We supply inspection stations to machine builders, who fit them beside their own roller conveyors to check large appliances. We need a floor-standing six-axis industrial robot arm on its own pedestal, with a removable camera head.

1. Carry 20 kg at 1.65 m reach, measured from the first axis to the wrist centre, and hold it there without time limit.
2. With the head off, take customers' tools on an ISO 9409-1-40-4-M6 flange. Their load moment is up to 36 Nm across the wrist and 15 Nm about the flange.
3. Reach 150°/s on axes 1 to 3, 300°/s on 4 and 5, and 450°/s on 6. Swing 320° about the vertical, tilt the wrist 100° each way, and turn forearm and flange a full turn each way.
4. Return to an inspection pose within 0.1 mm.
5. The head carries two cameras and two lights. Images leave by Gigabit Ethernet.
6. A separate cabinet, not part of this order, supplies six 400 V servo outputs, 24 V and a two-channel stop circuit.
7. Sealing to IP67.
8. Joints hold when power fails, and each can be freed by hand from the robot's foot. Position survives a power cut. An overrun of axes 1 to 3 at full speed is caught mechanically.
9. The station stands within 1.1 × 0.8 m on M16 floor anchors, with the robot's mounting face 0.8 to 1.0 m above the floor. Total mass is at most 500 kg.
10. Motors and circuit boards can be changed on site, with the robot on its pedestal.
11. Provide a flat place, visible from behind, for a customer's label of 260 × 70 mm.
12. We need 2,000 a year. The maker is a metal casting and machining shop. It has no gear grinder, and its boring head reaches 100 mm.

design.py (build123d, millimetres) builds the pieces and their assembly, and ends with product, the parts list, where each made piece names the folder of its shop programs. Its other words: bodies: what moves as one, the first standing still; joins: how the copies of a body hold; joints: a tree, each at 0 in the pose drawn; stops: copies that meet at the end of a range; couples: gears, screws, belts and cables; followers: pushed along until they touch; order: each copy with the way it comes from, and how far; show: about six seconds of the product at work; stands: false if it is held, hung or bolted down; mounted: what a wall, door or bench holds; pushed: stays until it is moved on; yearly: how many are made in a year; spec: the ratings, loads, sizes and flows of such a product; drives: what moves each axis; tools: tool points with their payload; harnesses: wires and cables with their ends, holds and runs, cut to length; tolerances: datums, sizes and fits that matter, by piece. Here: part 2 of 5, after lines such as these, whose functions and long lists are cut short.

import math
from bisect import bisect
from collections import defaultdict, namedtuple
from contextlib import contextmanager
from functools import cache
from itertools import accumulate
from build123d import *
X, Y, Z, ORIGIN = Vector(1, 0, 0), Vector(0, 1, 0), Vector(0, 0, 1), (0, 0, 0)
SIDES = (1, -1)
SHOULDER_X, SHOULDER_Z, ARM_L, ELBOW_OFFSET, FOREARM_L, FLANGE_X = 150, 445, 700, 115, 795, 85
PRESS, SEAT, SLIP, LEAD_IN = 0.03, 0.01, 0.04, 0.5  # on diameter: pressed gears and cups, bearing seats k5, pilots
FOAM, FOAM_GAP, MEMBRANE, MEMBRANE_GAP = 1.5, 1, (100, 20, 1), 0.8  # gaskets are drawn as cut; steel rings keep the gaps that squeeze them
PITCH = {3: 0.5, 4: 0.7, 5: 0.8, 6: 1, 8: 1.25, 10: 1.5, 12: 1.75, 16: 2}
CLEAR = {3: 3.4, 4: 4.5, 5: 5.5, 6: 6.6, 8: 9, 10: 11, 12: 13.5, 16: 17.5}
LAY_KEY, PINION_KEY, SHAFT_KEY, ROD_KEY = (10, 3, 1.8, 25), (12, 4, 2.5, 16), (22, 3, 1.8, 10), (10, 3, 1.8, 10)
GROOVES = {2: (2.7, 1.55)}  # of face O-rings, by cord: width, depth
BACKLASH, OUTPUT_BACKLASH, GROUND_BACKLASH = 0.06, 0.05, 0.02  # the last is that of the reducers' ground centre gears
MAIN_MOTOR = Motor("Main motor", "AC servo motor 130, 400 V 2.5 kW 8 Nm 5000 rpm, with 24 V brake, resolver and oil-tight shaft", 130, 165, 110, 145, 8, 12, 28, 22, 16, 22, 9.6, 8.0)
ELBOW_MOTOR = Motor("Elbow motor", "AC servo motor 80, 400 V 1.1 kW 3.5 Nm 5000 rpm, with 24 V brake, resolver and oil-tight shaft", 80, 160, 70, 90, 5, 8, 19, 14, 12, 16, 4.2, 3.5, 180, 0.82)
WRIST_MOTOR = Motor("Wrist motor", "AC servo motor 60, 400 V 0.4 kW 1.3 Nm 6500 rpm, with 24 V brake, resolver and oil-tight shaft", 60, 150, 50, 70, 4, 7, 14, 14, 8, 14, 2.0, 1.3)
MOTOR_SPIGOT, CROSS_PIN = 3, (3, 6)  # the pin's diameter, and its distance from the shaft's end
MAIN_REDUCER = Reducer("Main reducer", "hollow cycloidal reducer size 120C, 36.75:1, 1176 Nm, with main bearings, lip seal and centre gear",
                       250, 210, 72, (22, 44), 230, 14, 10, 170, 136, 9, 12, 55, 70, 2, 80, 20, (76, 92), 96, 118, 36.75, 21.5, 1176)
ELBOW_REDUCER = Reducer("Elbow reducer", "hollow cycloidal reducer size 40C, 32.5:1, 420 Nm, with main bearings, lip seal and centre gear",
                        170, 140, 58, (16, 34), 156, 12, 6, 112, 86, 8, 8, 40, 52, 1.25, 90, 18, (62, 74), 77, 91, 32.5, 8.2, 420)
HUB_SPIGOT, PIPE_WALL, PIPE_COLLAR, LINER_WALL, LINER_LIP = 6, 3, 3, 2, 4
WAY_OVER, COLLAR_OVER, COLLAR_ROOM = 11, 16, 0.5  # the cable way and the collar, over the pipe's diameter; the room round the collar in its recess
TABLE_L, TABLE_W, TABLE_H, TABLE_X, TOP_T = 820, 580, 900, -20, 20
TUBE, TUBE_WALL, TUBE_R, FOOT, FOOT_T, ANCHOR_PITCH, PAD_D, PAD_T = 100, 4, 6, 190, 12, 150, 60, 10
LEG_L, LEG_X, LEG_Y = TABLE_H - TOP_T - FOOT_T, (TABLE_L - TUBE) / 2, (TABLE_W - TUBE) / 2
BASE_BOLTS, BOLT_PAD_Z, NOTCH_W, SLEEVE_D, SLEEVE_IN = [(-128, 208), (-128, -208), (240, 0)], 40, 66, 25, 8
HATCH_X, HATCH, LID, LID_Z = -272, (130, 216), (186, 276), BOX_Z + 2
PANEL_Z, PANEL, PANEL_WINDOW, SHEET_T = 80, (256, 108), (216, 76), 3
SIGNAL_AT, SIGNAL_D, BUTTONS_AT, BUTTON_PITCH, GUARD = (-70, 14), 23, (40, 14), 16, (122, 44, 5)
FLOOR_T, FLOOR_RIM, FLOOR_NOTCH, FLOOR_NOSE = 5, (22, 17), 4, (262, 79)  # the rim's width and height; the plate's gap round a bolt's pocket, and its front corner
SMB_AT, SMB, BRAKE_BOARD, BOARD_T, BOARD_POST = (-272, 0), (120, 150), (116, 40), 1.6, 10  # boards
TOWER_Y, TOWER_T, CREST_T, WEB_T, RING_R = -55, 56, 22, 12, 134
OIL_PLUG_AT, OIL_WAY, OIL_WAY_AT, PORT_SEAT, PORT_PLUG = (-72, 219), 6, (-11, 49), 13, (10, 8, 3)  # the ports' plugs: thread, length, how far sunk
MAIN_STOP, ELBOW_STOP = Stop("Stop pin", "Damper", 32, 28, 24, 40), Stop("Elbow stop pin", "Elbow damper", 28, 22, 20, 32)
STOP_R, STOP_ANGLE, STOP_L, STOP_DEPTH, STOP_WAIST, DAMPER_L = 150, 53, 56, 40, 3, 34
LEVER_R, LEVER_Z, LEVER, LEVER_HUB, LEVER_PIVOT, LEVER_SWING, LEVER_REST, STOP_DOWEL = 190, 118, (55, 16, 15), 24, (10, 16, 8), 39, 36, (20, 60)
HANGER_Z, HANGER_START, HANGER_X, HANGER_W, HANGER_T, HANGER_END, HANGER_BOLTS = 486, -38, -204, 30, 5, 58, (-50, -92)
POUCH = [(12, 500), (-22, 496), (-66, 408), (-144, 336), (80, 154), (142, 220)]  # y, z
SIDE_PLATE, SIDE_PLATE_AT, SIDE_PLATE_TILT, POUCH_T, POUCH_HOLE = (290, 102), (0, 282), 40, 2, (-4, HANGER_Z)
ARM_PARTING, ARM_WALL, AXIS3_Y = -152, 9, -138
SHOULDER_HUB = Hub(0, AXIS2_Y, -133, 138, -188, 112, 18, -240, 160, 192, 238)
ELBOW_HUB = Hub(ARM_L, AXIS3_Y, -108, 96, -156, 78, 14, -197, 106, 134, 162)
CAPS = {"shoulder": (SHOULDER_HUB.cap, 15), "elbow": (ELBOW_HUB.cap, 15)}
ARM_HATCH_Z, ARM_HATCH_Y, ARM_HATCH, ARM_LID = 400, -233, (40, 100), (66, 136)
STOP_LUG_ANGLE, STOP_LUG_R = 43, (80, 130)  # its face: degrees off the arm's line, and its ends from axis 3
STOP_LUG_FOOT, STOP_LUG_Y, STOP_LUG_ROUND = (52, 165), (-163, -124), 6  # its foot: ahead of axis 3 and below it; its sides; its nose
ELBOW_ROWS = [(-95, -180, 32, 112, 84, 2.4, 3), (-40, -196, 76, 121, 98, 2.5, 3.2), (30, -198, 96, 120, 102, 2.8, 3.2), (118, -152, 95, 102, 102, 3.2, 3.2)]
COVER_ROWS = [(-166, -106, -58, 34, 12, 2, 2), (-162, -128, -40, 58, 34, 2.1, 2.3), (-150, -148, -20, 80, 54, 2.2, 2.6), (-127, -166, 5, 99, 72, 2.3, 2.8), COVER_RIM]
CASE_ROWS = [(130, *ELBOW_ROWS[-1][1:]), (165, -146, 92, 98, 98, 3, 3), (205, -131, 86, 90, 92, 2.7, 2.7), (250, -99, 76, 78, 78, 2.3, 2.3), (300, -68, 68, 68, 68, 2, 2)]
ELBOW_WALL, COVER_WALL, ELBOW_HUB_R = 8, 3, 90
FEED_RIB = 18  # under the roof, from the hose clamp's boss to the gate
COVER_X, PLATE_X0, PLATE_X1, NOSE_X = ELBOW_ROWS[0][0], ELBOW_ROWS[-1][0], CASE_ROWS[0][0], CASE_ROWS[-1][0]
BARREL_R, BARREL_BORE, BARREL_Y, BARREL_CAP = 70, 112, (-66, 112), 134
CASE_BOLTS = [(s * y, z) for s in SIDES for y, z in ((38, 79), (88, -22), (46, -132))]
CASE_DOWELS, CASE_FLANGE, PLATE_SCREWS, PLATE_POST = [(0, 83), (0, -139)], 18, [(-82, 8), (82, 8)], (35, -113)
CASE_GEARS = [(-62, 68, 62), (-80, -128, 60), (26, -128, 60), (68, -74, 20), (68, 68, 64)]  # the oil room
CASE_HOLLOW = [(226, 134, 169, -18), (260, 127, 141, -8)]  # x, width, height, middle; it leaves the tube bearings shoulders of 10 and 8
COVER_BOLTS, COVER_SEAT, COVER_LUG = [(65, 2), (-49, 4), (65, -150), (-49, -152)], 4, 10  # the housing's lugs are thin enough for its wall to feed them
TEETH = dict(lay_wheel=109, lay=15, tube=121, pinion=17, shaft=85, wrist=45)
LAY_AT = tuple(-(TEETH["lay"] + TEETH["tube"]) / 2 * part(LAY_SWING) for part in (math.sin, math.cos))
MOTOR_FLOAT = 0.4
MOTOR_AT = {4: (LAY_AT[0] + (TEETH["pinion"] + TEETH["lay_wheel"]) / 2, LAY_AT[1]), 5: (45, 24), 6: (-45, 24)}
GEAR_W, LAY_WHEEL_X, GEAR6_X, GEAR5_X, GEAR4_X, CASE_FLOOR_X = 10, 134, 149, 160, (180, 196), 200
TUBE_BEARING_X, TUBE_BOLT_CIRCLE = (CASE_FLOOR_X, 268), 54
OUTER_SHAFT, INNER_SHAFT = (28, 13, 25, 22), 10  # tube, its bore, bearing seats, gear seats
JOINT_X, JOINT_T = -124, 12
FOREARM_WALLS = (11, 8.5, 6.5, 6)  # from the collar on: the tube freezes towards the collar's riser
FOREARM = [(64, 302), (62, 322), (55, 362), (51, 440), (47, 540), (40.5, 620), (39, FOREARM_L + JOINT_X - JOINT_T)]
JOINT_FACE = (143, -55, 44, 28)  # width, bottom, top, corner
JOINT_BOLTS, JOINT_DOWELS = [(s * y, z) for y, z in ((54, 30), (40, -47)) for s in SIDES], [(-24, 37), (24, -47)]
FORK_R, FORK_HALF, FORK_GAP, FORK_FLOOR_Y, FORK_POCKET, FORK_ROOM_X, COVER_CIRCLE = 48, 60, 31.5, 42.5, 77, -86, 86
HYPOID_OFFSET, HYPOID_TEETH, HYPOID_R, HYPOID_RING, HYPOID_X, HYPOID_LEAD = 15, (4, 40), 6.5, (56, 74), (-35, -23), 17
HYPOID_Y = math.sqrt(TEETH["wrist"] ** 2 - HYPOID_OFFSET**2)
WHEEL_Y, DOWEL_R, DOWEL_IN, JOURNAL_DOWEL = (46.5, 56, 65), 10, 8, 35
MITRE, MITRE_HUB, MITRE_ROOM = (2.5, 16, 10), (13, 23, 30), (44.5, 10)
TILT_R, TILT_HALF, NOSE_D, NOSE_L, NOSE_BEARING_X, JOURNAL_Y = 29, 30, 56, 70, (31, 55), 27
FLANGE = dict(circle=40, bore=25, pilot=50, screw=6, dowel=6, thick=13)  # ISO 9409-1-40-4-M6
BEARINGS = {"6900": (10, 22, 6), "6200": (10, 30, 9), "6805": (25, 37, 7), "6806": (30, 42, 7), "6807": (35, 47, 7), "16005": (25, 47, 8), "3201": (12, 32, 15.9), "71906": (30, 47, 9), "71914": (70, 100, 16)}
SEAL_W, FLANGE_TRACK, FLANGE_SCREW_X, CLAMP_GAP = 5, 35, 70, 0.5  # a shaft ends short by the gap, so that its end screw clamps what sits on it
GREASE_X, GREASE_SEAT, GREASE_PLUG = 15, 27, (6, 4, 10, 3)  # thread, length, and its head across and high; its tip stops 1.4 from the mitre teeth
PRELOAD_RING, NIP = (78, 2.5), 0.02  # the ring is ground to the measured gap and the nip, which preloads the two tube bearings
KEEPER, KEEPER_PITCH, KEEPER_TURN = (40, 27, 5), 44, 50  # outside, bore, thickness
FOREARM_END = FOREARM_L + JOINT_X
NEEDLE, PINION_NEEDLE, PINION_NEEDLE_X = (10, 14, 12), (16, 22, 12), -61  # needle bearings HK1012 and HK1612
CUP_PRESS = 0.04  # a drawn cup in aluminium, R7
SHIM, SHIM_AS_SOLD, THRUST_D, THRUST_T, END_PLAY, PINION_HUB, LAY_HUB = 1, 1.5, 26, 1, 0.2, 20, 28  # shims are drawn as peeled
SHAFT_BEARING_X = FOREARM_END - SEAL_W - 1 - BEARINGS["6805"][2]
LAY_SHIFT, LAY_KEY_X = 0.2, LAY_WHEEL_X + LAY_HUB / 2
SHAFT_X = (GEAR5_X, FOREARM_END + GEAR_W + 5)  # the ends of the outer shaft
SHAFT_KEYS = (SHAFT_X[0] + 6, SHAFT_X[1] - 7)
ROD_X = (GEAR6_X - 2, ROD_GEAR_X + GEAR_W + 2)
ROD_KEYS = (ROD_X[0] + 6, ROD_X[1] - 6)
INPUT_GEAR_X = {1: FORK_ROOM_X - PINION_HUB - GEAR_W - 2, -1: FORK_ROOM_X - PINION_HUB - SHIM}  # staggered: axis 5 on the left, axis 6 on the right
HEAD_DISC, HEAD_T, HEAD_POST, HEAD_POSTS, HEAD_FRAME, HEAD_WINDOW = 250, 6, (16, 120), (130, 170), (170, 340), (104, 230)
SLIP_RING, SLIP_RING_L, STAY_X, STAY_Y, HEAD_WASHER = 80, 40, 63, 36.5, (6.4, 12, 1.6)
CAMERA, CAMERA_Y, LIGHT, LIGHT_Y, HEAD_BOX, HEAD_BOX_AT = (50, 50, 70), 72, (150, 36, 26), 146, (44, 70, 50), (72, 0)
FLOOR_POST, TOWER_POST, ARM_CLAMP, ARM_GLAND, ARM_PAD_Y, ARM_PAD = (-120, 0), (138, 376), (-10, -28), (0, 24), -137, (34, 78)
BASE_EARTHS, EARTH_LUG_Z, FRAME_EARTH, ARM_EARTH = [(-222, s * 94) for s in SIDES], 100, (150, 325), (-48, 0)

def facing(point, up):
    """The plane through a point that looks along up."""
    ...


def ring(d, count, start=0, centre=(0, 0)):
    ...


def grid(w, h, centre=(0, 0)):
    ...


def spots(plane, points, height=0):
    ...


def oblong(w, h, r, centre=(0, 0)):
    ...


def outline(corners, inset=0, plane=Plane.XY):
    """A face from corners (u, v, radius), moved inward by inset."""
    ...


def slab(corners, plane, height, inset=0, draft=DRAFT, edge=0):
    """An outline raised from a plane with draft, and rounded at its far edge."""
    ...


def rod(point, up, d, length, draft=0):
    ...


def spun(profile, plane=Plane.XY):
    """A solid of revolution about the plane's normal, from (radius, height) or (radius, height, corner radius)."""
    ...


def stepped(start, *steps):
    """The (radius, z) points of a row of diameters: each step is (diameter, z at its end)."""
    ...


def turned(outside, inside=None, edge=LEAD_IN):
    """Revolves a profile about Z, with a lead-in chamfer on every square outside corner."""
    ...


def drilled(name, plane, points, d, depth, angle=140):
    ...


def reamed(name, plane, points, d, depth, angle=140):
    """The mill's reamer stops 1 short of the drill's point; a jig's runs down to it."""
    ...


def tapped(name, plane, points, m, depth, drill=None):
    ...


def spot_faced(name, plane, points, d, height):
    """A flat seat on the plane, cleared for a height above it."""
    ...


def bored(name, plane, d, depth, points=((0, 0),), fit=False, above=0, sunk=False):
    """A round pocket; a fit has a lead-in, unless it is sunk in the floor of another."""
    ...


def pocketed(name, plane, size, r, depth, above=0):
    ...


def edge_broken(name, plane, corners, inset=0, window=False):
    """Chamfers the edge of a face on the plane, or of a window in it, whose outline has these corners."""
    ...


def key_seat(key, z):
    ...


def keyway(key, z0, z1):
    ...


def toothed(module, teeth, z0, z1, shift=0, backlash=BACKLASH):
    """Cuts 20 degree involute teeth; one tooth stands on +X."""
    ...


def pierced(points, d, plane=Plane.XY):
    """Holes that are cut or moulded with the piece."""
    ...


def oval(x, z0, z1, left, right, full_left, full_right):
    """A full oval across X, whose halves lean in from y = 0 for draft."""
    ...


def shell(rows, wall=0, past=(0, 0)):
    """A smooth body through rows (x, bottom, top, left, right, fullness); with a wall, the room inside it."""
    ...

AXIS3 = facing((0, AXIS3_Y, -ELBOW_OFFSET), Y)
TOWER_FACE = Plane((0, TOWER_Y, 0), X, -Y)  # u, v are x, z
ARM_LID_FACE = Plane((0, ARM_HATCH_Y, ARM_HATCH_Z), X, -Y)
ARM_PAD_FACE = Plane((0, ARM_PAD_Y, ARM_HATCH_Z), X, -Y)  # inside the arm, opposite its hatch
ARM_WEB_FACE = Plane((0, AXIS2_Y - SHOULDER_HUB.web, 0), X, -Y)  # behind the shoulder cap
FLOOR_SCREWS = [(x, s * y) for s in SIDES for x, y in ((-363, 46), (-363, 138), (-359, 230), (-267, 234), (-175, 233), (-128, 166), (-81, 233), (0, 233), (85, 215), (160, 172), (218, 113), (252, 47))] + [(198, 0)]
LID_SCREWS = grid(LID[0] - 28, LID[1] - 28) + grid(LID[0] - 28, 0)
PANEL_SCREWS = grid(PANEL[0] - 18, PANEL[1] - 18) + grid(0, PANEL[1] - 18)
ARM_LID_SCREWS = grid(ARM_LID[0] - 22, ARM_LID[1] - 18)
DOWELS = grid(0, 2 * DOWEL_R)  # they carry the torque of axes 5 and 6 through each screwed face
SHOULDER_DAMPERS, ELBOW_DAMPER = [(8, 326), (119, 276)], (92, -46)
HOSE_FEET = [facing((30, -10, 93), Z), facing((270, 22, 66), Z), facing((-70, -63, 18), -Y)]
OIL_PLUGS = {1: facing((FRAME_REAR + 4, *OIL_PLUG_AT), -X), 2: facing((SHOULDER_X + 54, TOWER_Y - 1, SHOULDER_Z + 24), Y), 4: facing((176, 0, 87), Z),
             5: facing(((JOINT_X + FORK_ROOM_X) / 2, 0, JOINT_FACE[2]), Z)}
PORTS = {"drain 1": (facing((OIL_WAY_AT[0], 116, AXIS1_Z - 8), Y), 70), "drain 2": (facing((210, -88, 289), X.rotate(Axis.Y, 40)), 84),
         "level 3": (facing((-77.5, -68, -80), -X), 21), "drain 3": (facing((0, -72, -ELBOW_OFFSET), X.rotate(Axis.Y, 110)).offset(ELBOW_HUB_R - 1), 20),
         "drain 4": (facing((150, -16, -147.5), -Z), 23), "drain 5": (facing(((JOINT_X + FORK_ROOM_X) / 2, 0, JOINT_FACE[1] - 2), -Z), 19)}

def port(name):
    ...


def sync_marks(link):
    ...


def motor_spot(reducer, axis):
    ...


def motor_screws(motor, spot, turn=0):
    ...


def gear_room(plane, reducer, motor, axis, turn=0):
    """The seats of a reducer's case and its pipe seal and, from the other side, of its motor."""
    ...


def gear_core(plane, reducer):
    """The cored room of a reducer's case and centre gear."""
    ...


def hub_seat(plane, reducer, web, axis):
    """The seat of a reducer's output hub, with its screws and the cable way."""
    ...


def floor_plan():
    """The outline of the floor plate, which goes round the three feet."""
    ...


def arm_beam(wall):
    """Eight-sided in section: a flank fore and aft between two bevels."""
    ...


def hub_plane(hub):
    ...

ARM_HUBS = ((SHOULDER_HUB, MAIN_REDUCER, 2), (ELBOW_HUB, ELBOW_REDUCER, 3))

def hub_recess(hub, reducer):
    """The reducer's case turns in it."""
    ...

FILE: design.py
def stop_lug():
    """Its face lies on a radius of axis 3, so that the damper meets it squarely."""
    (ahead, below), angle = STOP_LUG_FOOT, math.radians(STOP_LUG_ANGLE)
    face = [(r * math.sin(angle), ARM_L - r * math.cos(angle), nose) for r, nose in zip(STOP_LUG_R, (0, STOP_LUG_ROUND))]
    outer, inner = (slab([*face, (ahead, ARM_L - below, 0)], Plane.XZ.offset(-ARM_PARTING), ARM_PARTING - y, edge=STOP_LUG_ROUND / 2) for y in STOP_LUG_Y)
    return outer.fuse(inner)


@cache
def arm_skin():
    with BuildPart() as skin:
        add(arm_beam(0))
        add(stop_lug())
        for hub, reducer, _ in ARM_HUBS:
            r = hub.radius
            add(spun([(0, hub.top), (hub.cap / 2 + 1, hub.top), (r - (ARM_PARTING - hub.knee) / 25, hub.knee, 8), (r, ARM_PARTING), (r - 1.5, hub.skirt), (0, hub.skirt)], hub_plane(hub)))
            add(hub_recess(hub, reducer), mode=Mode.SUBTRACT)
        add(slab(oblong(*ARM_LID, 10), ARM_LID_FACE, -24, -1, draft=-6))
    return skin.part


@cache
def arm_room():
    with BuildPart() as room:
        add(arm_beam(ARM_WALL))
        for hub, reducer, _ in ARM_HUBS:
            floor = hub.face - hub.web - 1.5
            add(rod((0, floor - 1, hub.z), Y, 2 * hub.radius, 80), mode=Mode.SUBTRACT)
            add(spun([(0, hub.top - 5), (hub.mouth / 2, hub.top - 5), (hub.mouth / 2, hub.top + 14), (hub.cap / 2 - 1, hub.top + 15), (hub.room, floor, 5), (0, floor)], hub_plane(hub)))
        add(slab(oblong(*ARM_HATCH, 12), ARM_LID_FACE.offset(5), -45, draft=0))
        add(slab(oblong(*ARM_PAD, 10), ARM_PAD_FACE.offset(1.5), -12, draft=-8), mode=Mode.SUBTRACT)
    return room.part


def make_lower_arm():
    with BuildPart() as arm:
        add(arm_skin())
        add(arm_room(), mode=Mode.SUBTRACT)
        for hub, reducer, axis in ARM_HUBS:
            hub_seat(hub_plane(hub).offset(hub.face), reducer, hub.web, axis)
            drilled("tooling holes", hub_plane(hub).offset(hub.face + 3), ring(hub.tooling, 2), 5, 45)
            tapped(f"cap {axis} screws", facing((0, hub.top, hub.z), -Y), ring(hub.cap - 14, 6), 4, 10)
        tapped("cover screws", ARM_LID_FACE, ARM_LID_SCREWS, 5, 11)
        pocketed("harness pad", ARM_PAD_FACE, (ARM_PAD[0] + 4, ARM_PAD[1] + 4), 11, 0, above=3)
        tapped("harness clamp", ARM_PAD_FACE, [ARM_CLAMP], 6, 10, drill=11.5)
        spot_faced("earth seat", ARM_WEB_FACE, [ARM_EARTH], 18, 4)
        tapped("earth post", ARM_WEB_FACE, [ARM_EARTH], 6, 10.5)
        sync_marks("lower arm")
    return arm.part


def cap_form(d, height, wall):
    """A shallow dome on a flat rim; with a wall, the room under it."""
    r = d / 2 - 14 - wall
    dome = [(r, COVER_WALL - wall), (r - height / 4, height - 3 - wall, 8 - wall), (r / 3, height - wall, 200), (0, height - wall)]
    return spun([(0, 0)] + ([] if wall else [(d / 2, 0), (d / 2 - 0.3, COVER_WALL, 1.5)]) + dome)


def make_cap(d, height):
    with BuildPart() as cap:
        add(cap_form(d, height, 0))
        add(cap_form(d, height, COVER_WALL), mode=Mode.SUBTRACT)
        pierced(ring(d - 14, 6), CLEAR[4])
    return cap.part


def make_shoulder_cap():
    return make_cap(*CAPS["shoulder"])


def make_elbow_cap():
    return make_cap(*CAPS["elbow"])


# ======== Elbow housing, rear cover and gear case ========

BARREL = facing(spots(AXIS3, [motor_spot(ELBOW_REDUCER, 3)], -AXIS3_Y)[0], Y)  # motor 3 lies in it


@cache
def elbow_skin():
    seat = AXIS3_Y + ELBOW_REDUCER.flange[1]
    with BuildPart() as skin:
        add(shell(ELBOW_ROWS))
        add(spun([(0, seat), (ELBOW_HUB_R - 2, seat), (ELBOW_HUB_R + 1, 0), (ELBOW_HUB_R - 20, 40), (0, 40)], facing((0, 0, -ELBOW_OFFSET), Y)))
        add(spun([(0, BARREL_Y[0]), (BARREL_R - 3, BARREL_Y[0], 14), (BARREL_R - 0.5, 0), (BARREL_R - 3, BARREL_Y[1]), (0, BARREL_Y[1])], BARREL))
        add(rod((ELBOW_DAMPER[0], -90, ELBOW_DAMPER[1]), -Y, ELBOW_STOP.root + 16, -seat - 90, 8))
    return skin.part


@cache
def elbow_room():
    wall_y = AXIS3_Y + ELBOW_REDUCER.face + 2
    with BuildPart() as room:
        add(shell(ELBOW_ROWS, ELBOW_WALL, (1, 1)))
        add(rod((0, wall_y, -ELBOW_OFFSET), -Y, 2 * ELBOW_HUB_R - 8, 80), mode=Mode.SUBTRACT)
        add(rod(BARREL.offset(wall_y).origin, -Y, 2 * BARREL_R - 12, 80), mode=Mode.SUBTRACT)
        add(rod(BARREL.offset(BARREL_Y[1] - 18).origin, Y, 2 * BARREL_R - 4, 40), mode=Mode.SUBTRACT)
        add([rod((PLATE_X0 + 5, y * 1.04, z * 1.03), -X, 28, 34) for y, z in CASE_BOLTS + CASE_DOWELS], mode=Mode.SUBTRACT)
        add(rod(BARREL.offset(wall_y).origin, Y, BARREL_BORE, BARREL_Y[1] - wall_y + 5))
        add([rod((COVER_X - 5, y * 1.06, z + math.copysign(5, z)), X, 26, COVER_LUG + 5) for y, z in COVER_BOLTS], mode=Mode.SUBTRACT)
        add(rod(HOSE_FEET[0].origin, -Z, 26, 16), mode=Mode.SUBTRACT)
        add(rod(HOSE_FEET[0].origin + (0, 3, -6), X, FEED_RIB, PLATE_X0 - 10 - HOSE_FEET[0].origin.X), mode=Mode.SUBTRACT)
        with BuildSketch(Plane.XZ.offset(58)) as buttress:  # ties the stop pin's socket to the hub
            SlotCenterPoint((Vector(ELBOW_DAMPER) + Vector(0, -ELBOW_OFFSET)) / 2, ELBOW_DAMPER, ELBOW_STOP.root + 20)
        extrude(buttress.sketch, 50, mode=Mode.SUBTRACT)
    return room.part


def make_elbow_housing():
    front, rear = Plane.YZ.offset(PLATE_X0), facing((COVER_X, 0, 0), -X)
    with BuildPart() as housing:
        add(elbow_skin())
        add([elbow_room(), gear_core(AXIS3, ELBOW_REDUCER)], mode=Mode.SUBTRACT)
        bored("motor 3 seat", BARREL.offset(AXIS3_Y + ELBOW_REDUCER.face + 2), BARREL_BORE - 5, 2, above=1)
        gear_room(AXIS3, ELBOW_REDUCER, ELBOW_MOTOR, 3, 45)
        bored("motor 3 cap seat", BARREL.offset(BARREL_Y[1] + 2), BARREL_CAP + 4, 2, above=6)
        tapped("motor 3 cap screws", BARREL.offset(BARREL_Y[1]), ring(BARREL_CAP - 14, 6), 4, 10)
        tapped("gear case screws", front, CASE_BOLTS, 8, 17, drill=19)
        reamed("gear case dowels", front, CASE_DOWELS, 6, 10)
        tapped("rear cover screws", rear, [(y, -z) for y, z in COVER_BOLTS], 5, 16)
        bored("damper pin socket", Plane((0, AXIS3_Y + ELBOW_REDUCER.flange[1], 0), X, -Y), ELBOW_STOP.root, STOP_DEPTH, [ELBOW_DAMPER], fit=True)
        spot_faced("hose clamp seat", HOSE_FEET[0], [(0, 0)], 26, 8)
        tapped("hose clamp", HOSE_FEET[0], [(0, 0)], 6, 10)
        spot_faced("level port seat", PORTS["level 3"][0].offset(-PORT_PLUG[2]), [(0, 0)], PORT_SEAT, 8)
        port("level 3")
        port("drain 3")
        sync_marks("elbow")
    return housing.part


@cache
def rear_cover_form(wall):
    """The dome with a well for each screw; with a wall, the room inside it."""
    rows = [(x + wall * (k < 3) * (1 - k / 4), z0 + wall * min(k / 2, 1.2), z1 - wall * min(k / 2, 1.2), left - wall * min(k / 2, 1.1), right - wall * min(k / 2, 1.1), *full)
            for k, (x, z0, z1, left, right, *full) in enumerate(COVER_ROWS)]
    with BuildPart() as form:
        add(shell(rows))
        add([rod((COVER_X - COVER_SEAT + 3 * wall, y, z), -X, 12 + 2 * wall, 70, -1.5) for y, z in COVER_BOLTS], mode=Mode.SUBTRACT)
    return form.part


def make_rear_cover():
    with BuildPart() as cover:
        add(rear_cover_form(0))
        add(rear_cover_form(COVER_WALL), mode=Mode.SUBTRACT)
        pierced(COVER_BOLTS, CLEAR[5], Plane.YZ.offset(COVER_X))
    return cover.part


@cache
def case_skin():
    """With an open well for each screw."""
    with BuildPart() as skin:
        add(shell(CASE_ROWS))
        wells = [Plane((PLATE_X1 + CASE_FLANGE + 1.5, y, z), (0, y, 2.5 * (z + 25)), X) for y, z in CASE_BOLTS]
        add([slab(oblong(50, 17, 8.4, (16.5, 0)), well, 130, draft=-1) for well in wells], mode=Mode.SUBTRACT)
    return skin.part


@cache
def case_room():
    """The oil room of the spur gears, and the way for the forearm"""
    with BuildPart() as room:
        add(slab(CASE_GEARS, Plane.YZ.offset(PLATE_X1 - 4), CASE_FLOOR_X - PLATE_X1 + 2.5, edge=3))
        add(rod((PLATE_X1, 0, 0), X, BEARINGS["71914"][1] - 8, NOSE_X - PLATE_X1 + 5))
        loft([outline(oblong(w, h, w / 2 - 1, (0, z)), plane=Plane.YZ.offset(x)) for x, w, h, z in CASE_HOLLOW])
    return room.part


def make_gear_case():
    _, outer, width = BEARINGS["71914"]
    back = lambda x: facing((x, 0, 0), -X)
    seen = lambda points: [(y, -z) for y, z in points]
    with BuildPart() as case:
        add(case_skin())
        add(case_room(), mode=Mode.SUBTRACT)
        bored("floor under the tube gear", back(CASE_FLOOR_X - 1.5), outer + 8, 1.5, above=1)
        spot_faced("floor under the layshaft", back(CASE_FLOOR_X), seen([LAY_AT]), BEARINGS["6200"][1] + 3, 3)
        bored("rear tube bearing", back(CASE_FLOOR_X), outer, width, fit=True)
        bored("layshaft bearing", back(CASE_FLOOR_X), *BEARINGS["6200"][1:], seen([LAY_AT]), fit=True)
        spot_faced("layshaft relief", back(CASE_FLOOR_X + BEARINGS["6200"][2] + 1), seen([LAY_AT]), 24, 1)
        bored("front tube bearing and seal", Plane.YZ.offset(NOSE_X), outer, NOSE_X - TUBE_BEARING_X[1], fit=True)
        spot_faced("screw seats", Plane.YZ.offset(PLATE_X1 + CASE_FLANGE), CASE_BOLTS, 16, 3)
        drilled("screws", back(PLATE_X1), seen(CASE_BOLTS), CLEAR[8], CASE_FLANGE + 1)
        reamed("dowels", back(PLATE_X1), seen(CASE_DOWELS), 6, 9)
        tapped("motor plate screws", back(PLATE_X1), seen(PLATE_SCREWS), 5, 10)
        spot_faced("oil plug seat", OIL_PLUGS[4], [(0, 0)], 24, 8)
        tapped("oil plug", OIL_PLUGS[4], [(0, 0)], 12, 25)
        spot_faced("hose clamp seat", HOSE_FEET[1], [(0, 0)], 26, 10)
        tapped("hose clamp", HOSE_FEET[1], [(0, 0)], 6, 10)
        port("drain 4")
        sync_marks("gear case")
    return case.part


def make_motor_plate():
    front, rear, thick = Plane.XY.offset(PLATE_X1 - PLATE_X0), Plane(ORIGIN, X, -Z), PLATE_X1 - PLATE_X0
    motors, (_, outer, width) = list(MOTOR_AT.values()), BEARINGS["6900"]
    with BuildPart() as plate:
        extrude(Plane.YZ.to_local_coords(Face(oval(0, *CASE_ROWS[0][1:]))), thick, Z)
        pierced(CASE_BOLTS, CLEAR[8] + 1)
        bored("motor pilots", rear, WRIST_MOTOR.pilot + MOTOR_FLOAT, MOTOR_SPIGOT + 1, [(y, -z) for y, z in motors], fit=True)
        pierced(motors, 22)
        bored("layshaft bearing", front, outer, width + END_PLAY, [LAY_AT], fit=True)
        spot_faced("layshaft relief", front.offset(-width - END_PLAY - 1), [LAY_AT], 18, 1)
        tapped("motor screws", rear, [p for y, z in motors for p in motor_screws(WRIST_MOTOR, (y, -z))], WRIST_MOTOR.screw, 8.5, drill=9.5)
        tapped("harness post", front, [PLATE_POST], 6, thick + 2)
        drilled("plate screws", front, PLATE_SCREWS, CLEAR[5], thick + 1)
        reamed("dowels", front, CASE_DOWELS, 6, thick + 1)
    return plate.part


# ======== Forearm and wrist castings ========

JOINT = oblong(JOINT_FACE[0], JOINT_FACE[2] - JOINT_FACE[1], JOINT_FACE[3], (0, (JOINT_FACE[1] + JOINT_FACE[2]) / 2))
JOINT = [JOINT[0], (0, JOINT_FACE[1] - 2, 0), JOINT[1], JOINT[2], (0, JOINT_FACE[2] + 2, 0), JOINT[3]]  # crowned at the parting
TRACK_X = TUBE_BEARING_X[1] + BEARINGS["71914"][2]
TRACK_D, TRACK_SEAT = 80, 72
JOURNALS = stepped(CASE_FLOOR_X, (BEARINGS["71914"][0] + SEAT, TRACK_X + 1), (TRACK_SEAT + 2 * PRESS, FOREARM[0][1]))


def flowing(points):
    """A solid of revolution about X under a smooth curve through (radius, x)."""
    curve = [Vector(x, 0, r) for r, x in points]
    a, b = Vector(points[0][1], 0, 0), Vector(points[-1][1], 0, 0)
    return Solid.revolve(Face(Wire([Edge.make_spline(curve), *Wire.make_polygon([curve[-1], b, a, curve[0]], close=False).edges()])), 360, Axis.X)

@cache
def forearm_skin():
    with BuildPart() as skin:
        add(flowing(FOREARM))
        extrude(outline(JOINT, plane=Plane.YZ.offset(FOREARM_END)), -JOINT_T)
    return skin.part


def forearm_room(past=1):
    inner = [(r - wall, x, 20) for (r, x), wall in zip(FOREARM[2:-1], FOREARM_WALLS)]
    return spun([(0, CASE_FLOOR_X - past), (16, CASE_FLOOR_X - past), (16, 222), (24, 236, 6), (24, 312, 10), (50, 322, 8), *inner, (31, SHAFT_BEARING_X - 8, 6), (16, SHAFT_BEARING_X - 4),
                 (16, FOREARM_END + past), (0, FOREARM_END + past)], Plane.YZ)


def make_forearm():
    front, rear, (_, outer, width) = Plane.YZ.offset(FOREARM_END), facing((JOURNALS[0][1], 0, 0), -X), BEARINGS["6805"]
    (r, x), *rest = JOURNALS
    with BuildPart() as forearm:
        add(forearm_skin())
        add(spun([(0, x), (r - LEAD_IN, x), (r, x + LEAD_IN), *rest, (0, rest[-1][1])], Plane.YZ))
        add(forearm_room(), mode=Mode.SUBTRACT)
        bored("front shaft bearing and seal", front, outer, FOREARM_END - SHAFT_BEARING_X, fit=True)
        bored("rear shaft bearing", rear, outer, width + 3, fit=True)
        tapped("tube gear screws", rear, ring(TUBE_BOLT_CIRCLE, 6), 5, 12)
        drilled("wrist screws", front, JOINT_BOLTS, CLEAR[6], JOINT_T + 0.5)
        reamed("wrist dowels", front, JOINT_DOWELS, 6, DOWEL_IN)
        sync_marks("forearm")
    return forearm.part


def make_seal_sleeve():
    """Shrunk on the forearm: the shoulder of the front tube bearing, and the hardened track of the nose's seal, whose lip a cone leads on."""
    end = JOURNALS[-1][1]
    with BuildPart() as sleeve:
        turned([(TRACK_D / 2 - 1, TRACK_X)] + stepped(TRACK_X + 2.5, (TRACK_D, end)), stepped(TRACK_X, (TRACK_SEAT, end)))
    return sleeve.part


@cache
def fork_skin():
    """A box at the forearm that runs out into the round cheeks about axis 5."""
    narrow = [(math.copysign(FORK_HALF - 3, y) if y else 0, math.copysign(FORK_R - (3.5 if y else 1.5), z), r and 10) for y, z, r in JOINT]
    with BuildPart() as skin:
        loft([outline(corners, plane=Plane.YZ.offset(x)) for corners, x in ((JOINT, JOINT_X), (JOINT, FORK_ROOM_X), (narrow, -44), (narrow, 0))], ruled=True)
        add(spun([(0, -FORK_HALF), (FORK_R, -FORK_HALF), (FORK_R + 1.5, 0), (FORK_R, FORK_HALF), (0, FORK_HALF)], facing(ORIGIN, Y)))
    return skin.part


def fork_gap(reach=60):
    """The room in which the tilt housing swings."""
    apex = -TILT_R - 7
    sweep = [(reach, -reach, 0), (reach, reach, 0), (apex - 0.6 * reach, reach, 3), (apex, 0, 30), (apex - 0.6 * reach, -reach, 3)]
    return slab(sweep, Plane.XZ, FORK_GAP).fuse(slab(sweep, Plane.XZ, -FORK_GAP))


def fork_room(past=1):
    """The room of the four input gears; the wrist is filled with fluid grease"""
    half = JOINT_FACE[0] / 2 - 4
    gears = [(-half, -40, 24), (half, -40, 24), (half, 10, 16), (16, 28, 20), (-16, 28, 20), (-half, 10, 16)]
    return Solid.extrude(outline(gears, plane=Plane.YZ.offset(FORK_ROOM_X - 1.5)), X * (JOINT_X - FORK_ROOM_X + 1.5 - past))


PINION_SPOTS = [(s * HYPOID_Y, -HYPOID_OFFSET) for s in SIDES]
KEEPER_SCREWS = ring(KEEPER_PITCH, 2)
GREASE_WAYS = grid(88, 0, (0, 12))  # from the room of the input gears to the two hypoid wheels
KEEPER_SPOTS = [p for s, spot in zip(SIDES, PINION_SPOTS) for p in ring(KEEPER_PITCH, 2, s * KEEPER_TURN, spot)]


def make_wrist_fork():
    back = lambda x: facing((x, 0, 0), -X)
    seen = lambda points: [(y, -z) for y, z in points]
    (_, outer, width), needle_end = BEARINGS["3201"], PINION_NEEDLE_X + PINION_NEEDLE[2]
    with BuildPart() as fork:
        add(fork_skin())
        add([fork_gap(), fork_room()], mode=Mode.SUBTRACT)
        for s in SIDES:
            cheek = facing((0, s * FORK_HALF, 0), Y * s)
            bored("wheel room", cheek, FORK_POCKET, FORK_HALF - FORK_FLOOR_Y, fit=True)
            bored("journal bearing", cheek.offset(FORK_FLOOR_Y - FORK_HALF), BEARINGS["6806"][1], FORK_FLOOR_Y - FORK_GAP + 1.5, fit=True)
            tapped("cover screws", cheek, ring(COVER_CIRCLE, 6), 4, 8)
        bored("keeper lands", back(FORK_ROOM_X), KEEPER[0] + 4, 0, seen(PINION_SPOTS), above=3)
        spot_faced("keeper ear lands", back(FORK_ROOM_X), seen(KEEPER_SPOTS), 16, 3)
        bored("pinion bearings", back(FORK_ROOM_X), outer, width, seen(PINION_SPOTS), fit=True)
        bored("pinion needle bearings", back(FORK_ROOM_X + width), PINION_NEEDLE[1] - CUP_PRESS, needle_end - FORK_ROOM_X - width, seen(PINION_SPOTS), fit=True, sunk=True)
        spot_faced("pinion ways", back(HYPOID_X[1] + 1), seen(PINION_SPOTS), 17, HYPOID_X[1] + 1 - needle_end)
        spot_faced("filling plug seat", OIL_PLUGS[5], [(0, 0)], 24, 3)
        tapped("filling plug", OIL_PLUGS[5], [(0, 0)], 12, 20)
        tapped("keeper screws", back(FORK_ROOM_X), seen(KEEPER_SPOTS), 5, 13)
        spot_faced("hose clamp seat", HOSE_FEET[2], [(0, 0)], 22, 8)
        tapped("hose clamp", HOSE_FEET[2], [(0, 0)], 6, 10)
        tapped("wrist screws", back(JOINT_X), seen(JOINT_BOLTS), 6, 15)
        reamed("wrist dowels", back(JOINT_X), seen(JOINT_DOWELS), 6, DOWEL_IN + 1)
        drilled("grease ways", back(FORK_ROOM_X - 1.5), seen(GREASE_WAYS), OIL_WAY, 55)
        port("drain 5")
        sync_marks("fork")
    return fork.part


def tilt_skin(stock=0):
    half = TILT_HALF + stock
    with BuildPart() as skin:
        add(spun([(0, -half), (TILT_R - half / 30, -half), (TILT_R, 0), (TILT_R - half / 30, half), (0, half)], facing(ORIGIN, Y)))
        add([rod(ORIGIN, X, NOSE_D, NOSE_L), rod((STAY_X, STAY_Y, 0), -Y, 11, 12, -4)])
    return skin.part


def make_tilt_housing():
    """Its mitre room is filled with grease through one plug while the other vents."""
    nose, left, right = Plane.YZ.offset(NOSE_L), facing((0, TILT_HALF, 0), Y), facing((0, -TILT_HALF, 0), -Y)
    (_, outer, width), (room, floor) = BEARINGS["71906"], MITRE_ROOM
    with BuildPart() as housing:
        add(tilt_skin())
        bored("flange bearings", nose, outer, NOSE_L - NOSE_BEARING_X[0], fit=True)
        bored("mitre room", Plane.YZ.offset(NOSE_BEARING_X[0]), room, NOSE_BEARING_X[0] - floor)
        bored("mitre bearing", right, *BEARINGS["6807"][1:], fit=True)
        bored("cross mitre room", right.offset(MITRE_HUB[1] - TILT_HALF), room - 0.5, MITRE_HUB[1] - floor)
        bored("journal pilot", left, BEARINGS["6806"][0], TILT_HALF - JOURNAL_Y, fit=True)
        tapped("stay screw", facing((STAY_X, STAY_Y, 0), Y), [(0, 0)], 4, 9)
        tapped("journal screw", left.offset(JOURNAL_Y - TILT_HALF), [(0, 0)], 8, 15)
        reamed("journal dowels", left.offset(JOURNAL_Y - TILT_HALF), DOWELS, 6, DOWEL_IN + 1)
        for s in SIDES:
            tapped("spacer set screw", facing((sum(NOSE_BEARING_X) / 2 + width / 2, 0, s * NOSE_D / 2), Z * s), [(0, 0)], 5, 7)
            spot_faced("grease plug seat", facing((GREASE_X, 0, s * GREASE_SEAT), Z * s), [(0, 0)], 14, 2)
            tapped("grease plug", facing((GREASE_X, 0, s * GREASE_SEAT), Z * s), [(0, 0)], GREASE_PLUG[0], 7)
        sync_marks("tilt")
    return housing.part


def make_bearing_keeper():
    """Quenched and tempered; it bears all round on the outer ring of a hypoid pinion's thrust bearing"""
    outside, bore, thick = KEEPER
    with BuildPart() as keeper:
        with BuildSketch() as shape:
            Circle(outside / 2)
            SlotCenterToCenter(KEEPER_PITCH, 14)
            fillet([v for v in shape.vertices() if abs(math.hypot(v.X, v.Y) - outside / 2) < 0.01], 2)
        extrude(amount=thick)
        pierced([(0, 0)], bore)
        pierced(KEEPER_SCREWS, CLEAR[5])
    return keeper.part


# ======== Pinions, gears and shafts ========


def plug_in_pinion(motor, module, teeth, z0, z1):
    """Its shank is chilled, pushed into the motor's shaft and pinned, and flares into the shoulder; z counts from the motor's flange."""
    shoulder = motor.stub + 1
    shank = stepped(shoulder - motor.socket, (motor.shank + SEAT, motor.stub)) + [(motor.shank / 2 + 1, shoulder)]
    neck = [(module * (teeth - 4), z0)] if z0 > shoulder else []
    with BuildPart() as pinion:
        turned(shank + stepped(shoulder, *neck, (module * (teeth + 2), z1)), edge=0.3)
        toothed(module, teeth, max(z0, shoulder), z1)
        spot_faced("cross pin", facing((-motor.shank, 0, motor.stub - CROSS_PIN[1]), X), [(0, 0)], CROSS_PIN[0], 2 * motor.shank)
    return pinion.part


def make_main_pinion():
    return plug_in_pinion(MAIN_MOTOR, MAIN_REDUCER.module, MAIN_REDUCER.pinion, MAIN_MOTOR.stub, MAIN_REDUCER.face - MAIN_REDUCER.gear[0] + 1)


def make_elbow_pinion():
    return plug_in_pinion(ELBOW_MOTOR, ELBOW_REDUCER.module, ELBOW_REDUCER.pinion, ELBOW_MOTOR.stub, ELBOW_REDUCER.face - ELBOW_REDUCER.gear[0] + 1)


def make_pinion_4():
    return plug_in_pinion(WRIST_MOTOR, 1, TEETH["pinion"], WRIST_MOTOR.stub, LAY_WHEEL_X + GEAR_W + 1 - PLATE_X0)


def make_pinion_5():
    return plug_in_pinion(WRIST_MOTOR, 1, TEETH["pinion"], GEAR5_X - PLATE_X0, GEAR5_X + GEAR_W + 1 - PLATE_X0)


def make_pinion_6():
    return plug_in_pinion(WRIST_MOTOR, 1, TEETH["pinion"], GEAR6_X - 1 - PLATE_X0, GEAR6_X + GEAR_W - PLATE_X0)


def keyed_gear(teeth, width, key, hub, length):
    """Teeth from z = 0, then the hub."""
    with BuildPart() as gear:
        turned(stepped(0, (teeth + 2, width), (hub, length)), stepped(0, (key[0], length)), edge=0.3)
        toothed(1, teeth, 0, width)
        keyway(key, 0, length)
    return gear.part


def make_lay_wheel():
    return keyed_gear(TEETH["lay_wheel"], GEAR_W, LAY_KEY, 22, LAY_HUB)


def make_gear_5():
    return keyed_gear(TEETH["shaft"], GEAR_W, SHAFT_KEY, 34, GEAR_W + 2)


def make_gear_6():
    return keyed_gear(TEETH["shaft"], GEAR_W, ROD_KEY, 20, GEAR_W + 2)


def make_outer_shaft_gear():
    return keyed_gear(TEETH["wrist"], GEAR_W - 1, SHAFT_KEY, 28, GEAR_W + 4)


def make_inner_shaft_gear():
    return keyed_gear(TEETH["wrist"], GEAR_W - 1, ROD_KEY, 20, GEAR_W + 2)


def make_wrist_gear():
    return keyed_gear(TEETH["wrist"], GEAR_W - 1, PINION_KEY, 22, PINION_HUB)


def make_tube_gear():
    """Screwed to the forearm's end, it also preloads the two tube bearings, through the preload ring."""
    with BuildPart() as gear:
        turned(stepped(GEAR4_X[0], (TEETH["tube"] + 2 - 2 * LAY_SHIFT, GEAR4_X[1]), (PRELOAD_RING[0], CASE_FLOOR_X - PRELOAD_RING[1]), (BEARINGS["71914"][0] - 0.2, CASE_FLOOR_X),
                       (BEARINGS["6805"][1] - SLIP, CASE_FLOOR_X + 3)), stepped(GEAR4_X[0], (35, GEAR4_X[0] + 6), (32, CASE_FLOOR_X + 3)))
        toothed(1, TEETH["tube"], *GEAR4_X, -LAY_SHIFT, OUTPUT_BACKLASH)
        drilled("screws", Plane.XY.offset(CASE_FLOOR_X), ring(TUBE_BOLT_CIRCLE, 6), CLEAR[5], CASE_FLOOR_X - GEAR4_X[0] + 0.5)
    return gear.part


def make_layshaft():
    """At the peak torque of axis 4 its front bearing carries 1.5 kN of a static rating of 2.4. It slides into that bearing in retaining compound, so that no press acts through the balls."""
    bore, _, width = BEARINGS["6900"]
    with BuildPart() as shaft:
        turned(stepped(PLATE_X1 - width, (bore + SEAT, LAY_WHEEL_X + LAY_HUB), (12.5, GEAR4_X[0] - 1), (TEETH["lay"] + 2 + 2 * LAY_SHIFT, GEAR4_X[1] + 1), (12.5, CASE_FLOOR_X),
                       (bore - SEAT, CASE_FLOOR_X + BEARINGS["6200"][2])), edge=0.3)
        toothed(1, TEETH["lay"], GEAR4_X[0] - 1, GEAR4_X[1] + 1, LAY_SHIFT, OUTPUT_BACKLASH)
        key_seat(LAY_KEY, LAY_KEY_X)
    return shaft.part


def make_outer_shaft():
    """The gears sit lightly and are bonded, so that the seats of the needle cups under them stay within N6; each lies between a shoulder and a thrust washer."""
    (tube, bore, seat, gear), (x0, x1) = OUTER_SHAFT, SHAFT_X
    with BuildPart() as shaft:
        turned(stepped(x0, (gear + SEAT, x0 + GEAR_W + 2), (seat + SEAT, CASE_FLOOR_X + 10), (tube, SHAFT_BEARING_X), (seat + SEAT, FOREARM_END + 1), (gear + SEAT, x1)),
               stepped(x0, (NEEDLE[1] - SEAT, x0 + NEEDLE[2]), (bore, x1 - NEEDLE[2]), (NEEDLE[1] - SEAT, x1)), edge=0.3)
        for x in SHAFT_KEYS:
            key_seat(SHAFT_KEY, x)
    return shaft.part


def make_inner_shaft():
    with BuildPart() as shaft:
        turned(stepped(ROD_X[0], (INNER_SHAFT, ROD_X[1])))
        for x, key, way in zip(ROD_X, ROD_KEYS, (-Z, Z)):
            key_seat(ROD_KEY, key)
            tapped("end screw", facing((0, 0, x), way), [(0, 0)], 4, 11)
    return shaft.part


def make_gear_spacer():
    return bush(PINION_KEY[0] + 0.2, 18, FORK_ROOM_X - INPUT_GEAR_X[1] - PINION_HUB)


def make_preload_ring():
    return bush(BEARINGS["71914"][0], PRELOAD_RING[0], PRELOAD_RING[1] + NIP, 0)


def make_tilt_journal():
    """Piloted, dowelled and screwed between a hypoid wheel and what it turns: the tilt housing on the left, a mitre gear on the right."""
    d, end = BEARINGS["6806"][0], WHEEL_Y[0] + 2
    with BuildPart() as journal:
        turned(stepped(JOURNAL_Y, (d - SLIP, FORK_GAP), (d + SEAT, FORK_FLOOR_Y), (33, FORK_FLOOR_Y + 0.5), (40, WHEEL_Y[0] - SHIM), (d - SLIP, end)), stepped(JOURNAL_Y, (CLEAR[8], end)))
        reamed("dowels", Plane.XY.offset(end), DOWELS, 6, end - JOURNAL_Y + 0.5)
    return journal.part


def make_tool_flange():
    """Its mitre gear is dowelled and screwed to its end, and clamps shim, inner rings and spacer against the seal track's shoulder; the shim sets the mitre's depth of mesh."""
    face, back, (d, _, width) = Plane.XY.offset(FLANGE_X), FLANGE_X - FLANGE["thick"], BEARINGS["71906"]
    end = JOURNAL_Y + CLAMP_GAP
    with BuildPart() as flange:
        turned(stepped(end, (d - SLIP, NOSE_BEARING_X[0]), (d + SEAT, NOSE_BEARING_X[1] + width), (FLANGE_TRACK, back), (58, FLANGE_X - 6), (FLANGE["pilot"], FLANGE_X)),
               stepped(end, (CLEAR[8], FLANGE_SCREW_X), (14, FLANGE_X - 6), (FLANGE["bore"], FLANGE_X)))
        reamed("mitre dowels", facing((0, 0, end), -Z), DOWELS, 6, DOWEL_IN - CLAMP_GAP)
        tapped("tool screws", face, ring(FLANGE["circle"], 4, 45), FLANGE["screw"], FLANGE["thick"] - 3.5, drill=FLANGE["thick"] - 2)
        reamed("tool dowel", face, ring(FLANGE["circle"], 1), FLANGE["dowel"], 8)
        sync_marks("flange")
    return flange.part


def bush(bore, outer, length, edge=0.3):
    with BuildPart() as piece:
        turned(stepped(0, (outer, length)), bore and stepped(0, (bore, length)), edge)
    return piece.part


SPACER_L = NOSE_BEARING_X[1] - NOSE_BEARING_X[0] - BEARINGS["71906"][2]


def make_inner_spacer():
    """It is ground to one length with the outer spacer, so that the matched bearings keep the preload that they are sold with."""
    return bush(BEARINGS["71906"][0] + 0.2, FLANGE_TRACK, SPACER_L)


def make_outer_spacer():
    """Two dog screws enter it and so hold the flange shaft in the tilt housing."""
    d = BEARINGS["71906"][1] - SLIP
    with BuildPart() as spacer:
        turned(stepped(0, (d, SPACER_L)), stepped(0, (41, SPACER_L)), 0.3)
        for s in SIDES:
            drilled("dog screw", facing((0, s * d / 2, SPACER_L / 2), Y * s), [(0, 0)], 3.8, 4)
    return spacer.part


def cable_pipe(reducer):
    """It slides into the reducer's hub by hand, in oil-proof anaerobic retaining compound, which seals it and keeps it from turning; its collar is shut in between hub and casting."""
    with BuildPart() as pipe:
        turned(stepped(-PIPE_COLLAR, (reducer.pipe + COLLAR_OVER, 0), (reducer.pipe - SLIP, reducer.face - 1)),
               stepped(-PIPE_COLLAR, (reducer.pipe - 2 * PIPE_WALL, reducer.face - 1)), edge=1)
    return pipe.part


def pipe_liner(reducer):
    """Keeps the harness off the steel of the cable pipe, and stands out past both its mouths; its flange is shut in behind the pipe's collar."""
    d, start, stop = reducer.pipe - 2 * PIPE_WALL, -PIPE_COLLAR - LINER_LIP, reducer.face - 1 + LINER_LIP
    bore = d / 2 - LINER_WALL
    with BuildPart() as liner:
        turned(stepped(start, (reducer.pipe + COLLAR_OVER, -PIPE_COLLAR), (d + 0.2, 16), (d - 0.2, stop)), [(bore + 3, start), (bore + 1, start + 1.5), (bore, start + 5), (bore, stop - 3), (bore + 0.8, stop)])
    return liner.part


def make_cable_pipe():
    return cable_pipe(MAIN_REDUCER)


def make_elbow_cable_pipe():
    return cable_pipe(ELBOW_REDUCER)


def make_pipe_liner():
    return pipe_liner(MAIN_REDUCER)


def make_elbow_pipe_liner():
    return pipe_liner(ELBOW_REDUCER)


def make_guide_sleeve():
    return bush(CLEAR[16], SLEEVE_D - SLIP, 2 * SLEEVE_IN, 1)


def bending_pin(stop):
    """Quenched and tempered, and pressed to the bottom of its socket: the stop of axis 1, and the core of each damper."""
    root, tip = (stop.root + PRESS + SEAT) / 2, stop.tip / 2
    flare = (root - stop.waist / 2) / 4
    with BuildPart() as pin:
        turned([(root, -STOP_DEPTH), (root, 0), (stop.waist / 2 + flare, STOP_WAIST / 2), (stop.waist / 2, STOP_WAIST), (tip, STOP_L - DAMPER_L), (tip, STOP_L)], edge=1)
    return pin.part


def make_stop_pin():
    return bending_pin(MAIN_STOP)


def make_elbow_stop_pin():
    return bending_pin(ELBOW_STOP)


def make_stop_lever():
    reach, width, thick = LEVER
    with BuildPart() as lever:
        with BuildSketch() as shape:
            Circle(LEVER_HUB / 2)
            with Locations((reach / 2, 0)):
                SlotCenterToCenter(reach, width)
            fillet(shape.vertices().filter_by_position(Axis.X, 1, LEVER_HUB / 2), 8)
        extrude(amount=thick)
        reamed("pivot", Plane.XY.offset(thick), [(0, 0)], LEVER_PIVOT[0], thick + 1)
    return lever.part


# ======== Pedestal ========


def square_tube(length):
    with BuildPart() as tube:
        with BuildSketch():
            RectangleRounded(TUBE, TUBE, TUBE_R)
            RectangleRounded(TUBE - 2 * TUBE_WALL, TUBE - 2 * TUBE_WALL, TUBE_R - TUBE_WALL, mode=Mode.SUBTRACT)
        extrude(amount=length)
        drilled("vent", facing((TUBE / 2, 0, 60), X), [(0, 0)], 5, TUBE_WALL + 1)
    return tube.part


def make_leg():
    return square_tube(LEG_L)


def make_long_rail():
    return square_tube(TABLE_L - 2 * TUBE)


def make_short_rail():
    return square_tube(TABLE_W - 2 * TUBE)


def make_foot_plate():
    with BuildPart() as foot:
        with BuildSketch():
            RectangleRounded(FOOT, FOOT, 10)
        extrude(amount=FOOT_T)
        pierced(grid(ANCHOR_PITCH, ANCHOR_PITCH), 18)
    return foot.part


TABLE_PLAN = oblong(TABLE_L, TABLE_W, TUBE_R, (-TABLE_X, 0))


def make_top_plate():
    with BuildPart() as top:
        extrude(outline(TABLE_PLAN), TOP_T)
        for name, face in (("top", Plane.XY.offset(TOP_T)), ("underside", facing(ORIGIN, -Z))):
            edge_broken(name, face, TABLE_PLAN)
        tapped("foundation bolts", Plane.XY.offset(TOP_T), BASE_BOLTS, 16, TOP_T + 4)
    return top.part


def make_mounting_pad():
    """The three are faced and bored in one set-up, once the pedestal is welded."""
    with BuildPart() as pad:
        turned(*[[(r - s * LEAD_IN, 0), (r, LEAD_IN), (r, PAD_T)] for s, r in zip(SIDES, (PAD_D / 2, CLEAR[16] / 2))], edge=0)
        bored("guide sleeve seat", Plane.XY.offset(PAD_T), SLEEVE_D, SLEEVE_IN, fit=True)
    return pad.part


# ======== Sheet covers and boards ========


def plate(size, thick, corner, *holes):
    """A rounded rectangle; each group of holes is (points, diameter)."""
    with BuildPart() as sheet:
        with BuildSketch():
            RectangleRounded(*size, corner)
        extrude(amount=thick)
        for points, d in holes:
            pierced(points, d)
    return sheet.part


SMB_SCREWS, BRAKE_SCREWS = grid(SMB[0] - 12, SMB[1] - 12) + grid(SMB[0] - 12, 0), grid(BRAKE_BOARD[0] - 10, BRAKE_BOARD[1] - 10)
CELL_AT, CELL_RIVETS = (40, -14), [(0, -27.2), (-15, -27.2)]  # the holder of the two AA backup cells
BUTTONS = [((k - 2.5) * BUTTON_PITCH, 0) for k in range(6)]
shifted = lambda points, by: [(u + by[0], v + by[1]) for u, v in points]


def make_floor_plate():
    """Closes the base from below, on a gasket; under a metre of water it bears 40 MPa"""
    with BuildPart() as floor:
        extrude(outline(floor_plan()), FLOOR_T)
        pierced(FLOOR_SCREWS, CLEAR[5])
        pierced(shifted(SMB_SCREWS, SMB_AT), 3.6)
        pierced([FLOOR_POST], CLEAR[6])
    return floor.part


def make_base_cover():
    return plate(LID, SHEET_T, 12, (LID_SCREWS, CLEAR[5]))


def make_connector_plate():
    return plate(PANEL, SHEET_T, 6, (PANEL_SCREWS, CLEAR[5]), ([SIGNAL_AT], SIGNAL_D + 0.3), (shifted(BUTTONS, BUTTONS_AT), 11), (shifted(BRAKE_SCREWS, BUTTONS_AT), CLEAR[3]))


def make_button_guard():
    """The six brake release buttons lie sunk in it."""
    with BuildPart() as guard:
        add(plate(GUARD[:2], GUARD[2], 8))
        drilled("buttons", Plane.XY.offset(GUARD[2]), BUTTONS, 13, GUARD[2] + 1)
        drilled("screws", Plane.XY.offset(GUARD[2]), BRAKE_SCREWS, CLEAR[3], GUARD[2] + 1)
    return guard.part


def make_arm_cover():
    return plate(ARM_LID, SHEET_T, 10, (ARM_LID_SCREWS, CLEAR[5]), ([ARM_GLAND], 20.3))


def make_measurement_board():
    return plate(SMB, BOARD_T, 2, (SMB_SCREWS, 3.2), (shifted(CELL_RIVETS, CELL_AT), 3.3))


def make_brake_release_board():
    return plate(BRAKE_BOARD, BOARD_T, 2, (BRAKE_SCREWS, 3.2))


# ======== Gaskets ========


def gasket(rim, window, screws, m):
    """A frame of closed-cell EPDM foam, with an ear round the gap ring of each screw."""
    with BuildPart() as frame:
        extrude(rim, FOAM, Z)
        extrude(window, FOAM, Z, mode=Mode.SUBTRACT)
        add([rod((u, v, 0), Z, 2 * m + 7, FOAM) for u, v in screws])
        pierced(screws, 2 * m)
    return frame.part


def make_floor_gasket():
    return gasket(outline(floor_plan()), outline(floor_plan(), FLOOR_RIM[0]), FLOOR_SCREWS, 5)


def make_cover_gasket():
    return gasket(outline(oblong(*LID, 12), 2), outline(oblong(*HATCH, 16)), LID_SCREWS, 5)


def make_panel_gasket():
    return gasket(outline(oblong(*PANEL, 6)), outline(oblong(*PANEL_WINDOW, 11)), PANEL_SCREWS, 5)


def make_arm_gasket():
    return gasket(outline(oblong(*ARM_LID, 10)), outline(oblong(*ARM_HATCH, 12)), ARM_LID_SCREWS, 5)


def cap_gasket(d):
    return gasket(Face(Wire.make_circle(d / 2 + 1)), Face(Wire.make_circle(d / 2 - 15)), ring(d - 14, 6), 4)


def make_shoulder_cap_gasket():
    return cap_gasket(SHOULDER_HUB.cap)


def make_elbow_cap_gasket():
    return cap_gasket(ELBOW_HUB.cap)


def make_rear_gasket():
    _, bottom, top, left, right, *full = ELBOW_ROWS[0]
    rim, window = (Plane.YZ.to_local_coords(Face(oval(0, bottom + w, top - w, left - w, right - w, *full))) for w in (0, 10))
    return gasket(rim, window, COVER_BOLTS, 5)


def make_button_membrane():
    return plate(MEMBRANE[:2], MEMBRANE[2], 4)


# ======== Pale side plate ========


def make_hanger():
    y, t = TOWER_Y - WEB_T, HANGER_T
    bend = [(HANGER_START, y, 0), (HANGER_X + t, y, t), (HANGER_X + t, HANGER_END, 0), (HANGER_X, HANGER_END, 0), (HANGER_X, y - t, 2 * t), (HANGER_START, y - t, 0)]
    with BuildPart() as hanger:
        extrude(outline(bend, plane=Plane.XY.offset(HANGER_Z - HANGER_W / 2)), HANGER_W)
        pierced([(x, HANGER_Z) for x in HANGER_BOLTS], CLEAR[5], TOWER_FACE.offset(WEB_T))
        pierced([POUCH_HOLE], CLEAR[5], Plane.YZ.offset(HANGER_X))
    return hanger.part


SIDE_PLATE_SCREWS = [(s * 110, 36) for s in SIDES]
SIDE_PLATE_PLACE = Pos(*SIDE_PLATE_AT) * Rot(0, 0, -SIDE_PLATE_TILT)


def make_clear_carrier():
    with BuildPart() as sheet:
        extrude(outline([(y, z, 6) for y, z in POUCH]), POUCH_T)
        pierced([POUCH_HOLE] + [tuple((SIDE_PLATE_PLACE * Pos(*p)).position)[:2] for p in SIDE_PLATE_SCREWS], CLEAR[5])
    return sheet.part


def make_side_plate():
    return plate(SIDE_PLATE, SHEET_T, 4, (SIDE_PLATE_SCREWS, CLEAR[5]))


# ======== Vision head ========

CAMERA_SPOTS, LIGHT_SPOTS = grid(0, 2 * CAMERA_Y), grid(0, 2 * LIGHT_Y)
CAMERA_SCREWS, LIGHT_SCREWS, HEAD_BOX_SCREWS = grid(34, 0), grid(120, 0), grid(0, 50)


def make_head_disc():
    with BuildPart() as disc:
        Cylinder(HEAD_DISC / 2, HEAD_T, align=(Align.CENTER, Align.CENTER, Align.MIN))
        pierced(ring(FLANGE["circle"], 4, 45) + grid(*HEAD_POSTS), CLEAR[6])
        pierced([p for spot in CAMERA_SPOTS for p in shifted(CAMERA_SCREWS, spot)] + shifted(HEAD_BOX_SCREWS, HEAD_BOX_AT), CLEAR[4])
        pierced([(-HEAD_BOX_AT[0], s * 34) for s in SIDES], 54)
        pierced([(0, 0)], 18)
        reamed("dowel", Plane.XY.offset(HEAD_T), ring(FLANGE["circle"], 1), FLANGE["dowel"], HEAD_T + 1)
    return disc.part

def make_head_post():
    with BuildPart() as post:
        turned(stepped(0, HEAD_POST))
        for z, way in ((0, -Z), (HEAD_POST[1], Z)):
            tapped("end screw", facing((0, 0, z), way), [(0, 0)], 6, 14)
    return post.part


def make_head_frame():
    rim, window = oblong(*HEAD_FRAME, 6), oblong(*HEAD_WINDOW, 10)
    with BuildPart() as frame:
        extrude(outline(rim) - outline(window), HEAD_T)
        for face in (Plane.XY.offset(HEAD_T), facing(ORIGIN, -Z)):
            edge_broken("rim", face, rim)
            edge_broken("window", face, window, window=True)
        pierced(grid(*HEAD_POSTS), CLEAR[6])
        pierced([p for spot in LIGHT_SPOTS for p in shifted(LIGHT_SCREWS, spot)], CLEAR[4])
    return frame.part


def make_wrist_cover():
    """Closes a cheek of the fork and carries the wheel's outer bearing; the shim under that bearing takes up the wheel's play."""
    rim, (_, back, end) = FORK_HALF + 3.5, WHEEL_Y
    with BuildPart() as cover:
        turned([*stepped(back + 1, (FORK_POCKET - SLIP, FORK_HALF), (2 * FORK_R - 1, rim)), (38, rim), (30, end + 3), (20, end + 4)],
               [*stepped(back + 1, (BEARINGS["16005"][1], end + SHIM)), (0, end + SHIM), (0, end + 4)])
        drilled("screws", Plane.XY.offset(rim), ring(COVER_CIRCLE, 6), CLEAR[4], 4)
    return cover.part


# ======== Bought units ========

ON_TOP = (Align.CENTER, Align.CENTER, Align.MIN)


def prism(sides, across, z0, z1, turn=0):
    with BuildSketch(Plane.XY.offset(z0)) as shape:
        RegularPolygon(across / 2, sides, major_radius=False, rotation=turn)
    return Solid.extrude(shape.sketch.face(), Z * (z1 - z0))


def holes(points, d, z0, z1):
    add([rod((u, v, min(z0, z1)), Z, d, abs(z1 - z0)) for u, v in points], mode=Mode.SUBTRACT)


def threads(points, m, z0, z1, male=False, pitch=None):
    return [{"male": male, "d": m, "pitch": pitch or PITCH[m], "from": [u, v, z0], "to": [u, v, z1]} for u, v in points]


def motor_stages(motor):
    """Where the stator, the brake and the resolver end, behind the flange."""
    return [-round(motor.length * part) for part in (0.58, 0.76, 1)]


def motor_sockets(motor):
    """The mouths of the power and the resolver socket."""
    if motor is WRIST_MOTOR:
        return [Plane((s * 10, 0, -motor.length), Y, -Z) for s in SIDES]
    return [Plane((motor.square / 2 - 4, s * 12, -motor.mouth * motor.length), Y, X) for s in SIDES]


def make_motor_stator(motor):
    end = motor_stages(motor)[0]
    with BuildPart() as stator:
        extrude(outline(oblong(motor.square, motor.square, motor.square / 9)), -motor.flange)
        add(prism(8, motor.square - 1, end, -motor.flange, 22.5))
        turned(stepped(-1, (motor.pilot - SLIP, MOTOR_SPIGOT)))
        add(spun(oblong(*GROOVES[2], 0, (motor.pilot / 2 + 2.5, -GROOVES[2][1] / 2))), mode=Mode.SUBTRACT)
        holes(motor_screws(motor, (0, 0)), CLEAR[motor.screw], -motor.flange, 0)
        holes([(0, 0)], motor.shaft + 0.06, end, MOTOR_SPIGOT)
        holes([(0, 0)], motor.square / 2 + 1, end + 6, -motor.flange - 6)
    return stator.part


def make_motor_brake(motor):
    start, end, _ = motor_stages(motor)
    with BuildPart() as brake:
        add(prism(8, motor.square - 3, end, start, 22.5))
        holes([(0, 0)], motor.shaft + 0.06, end, start)
        holes([(0, 0)], motor.square * 0.7 + 2, start - 9.2, start - 4.8)
    return brake.part
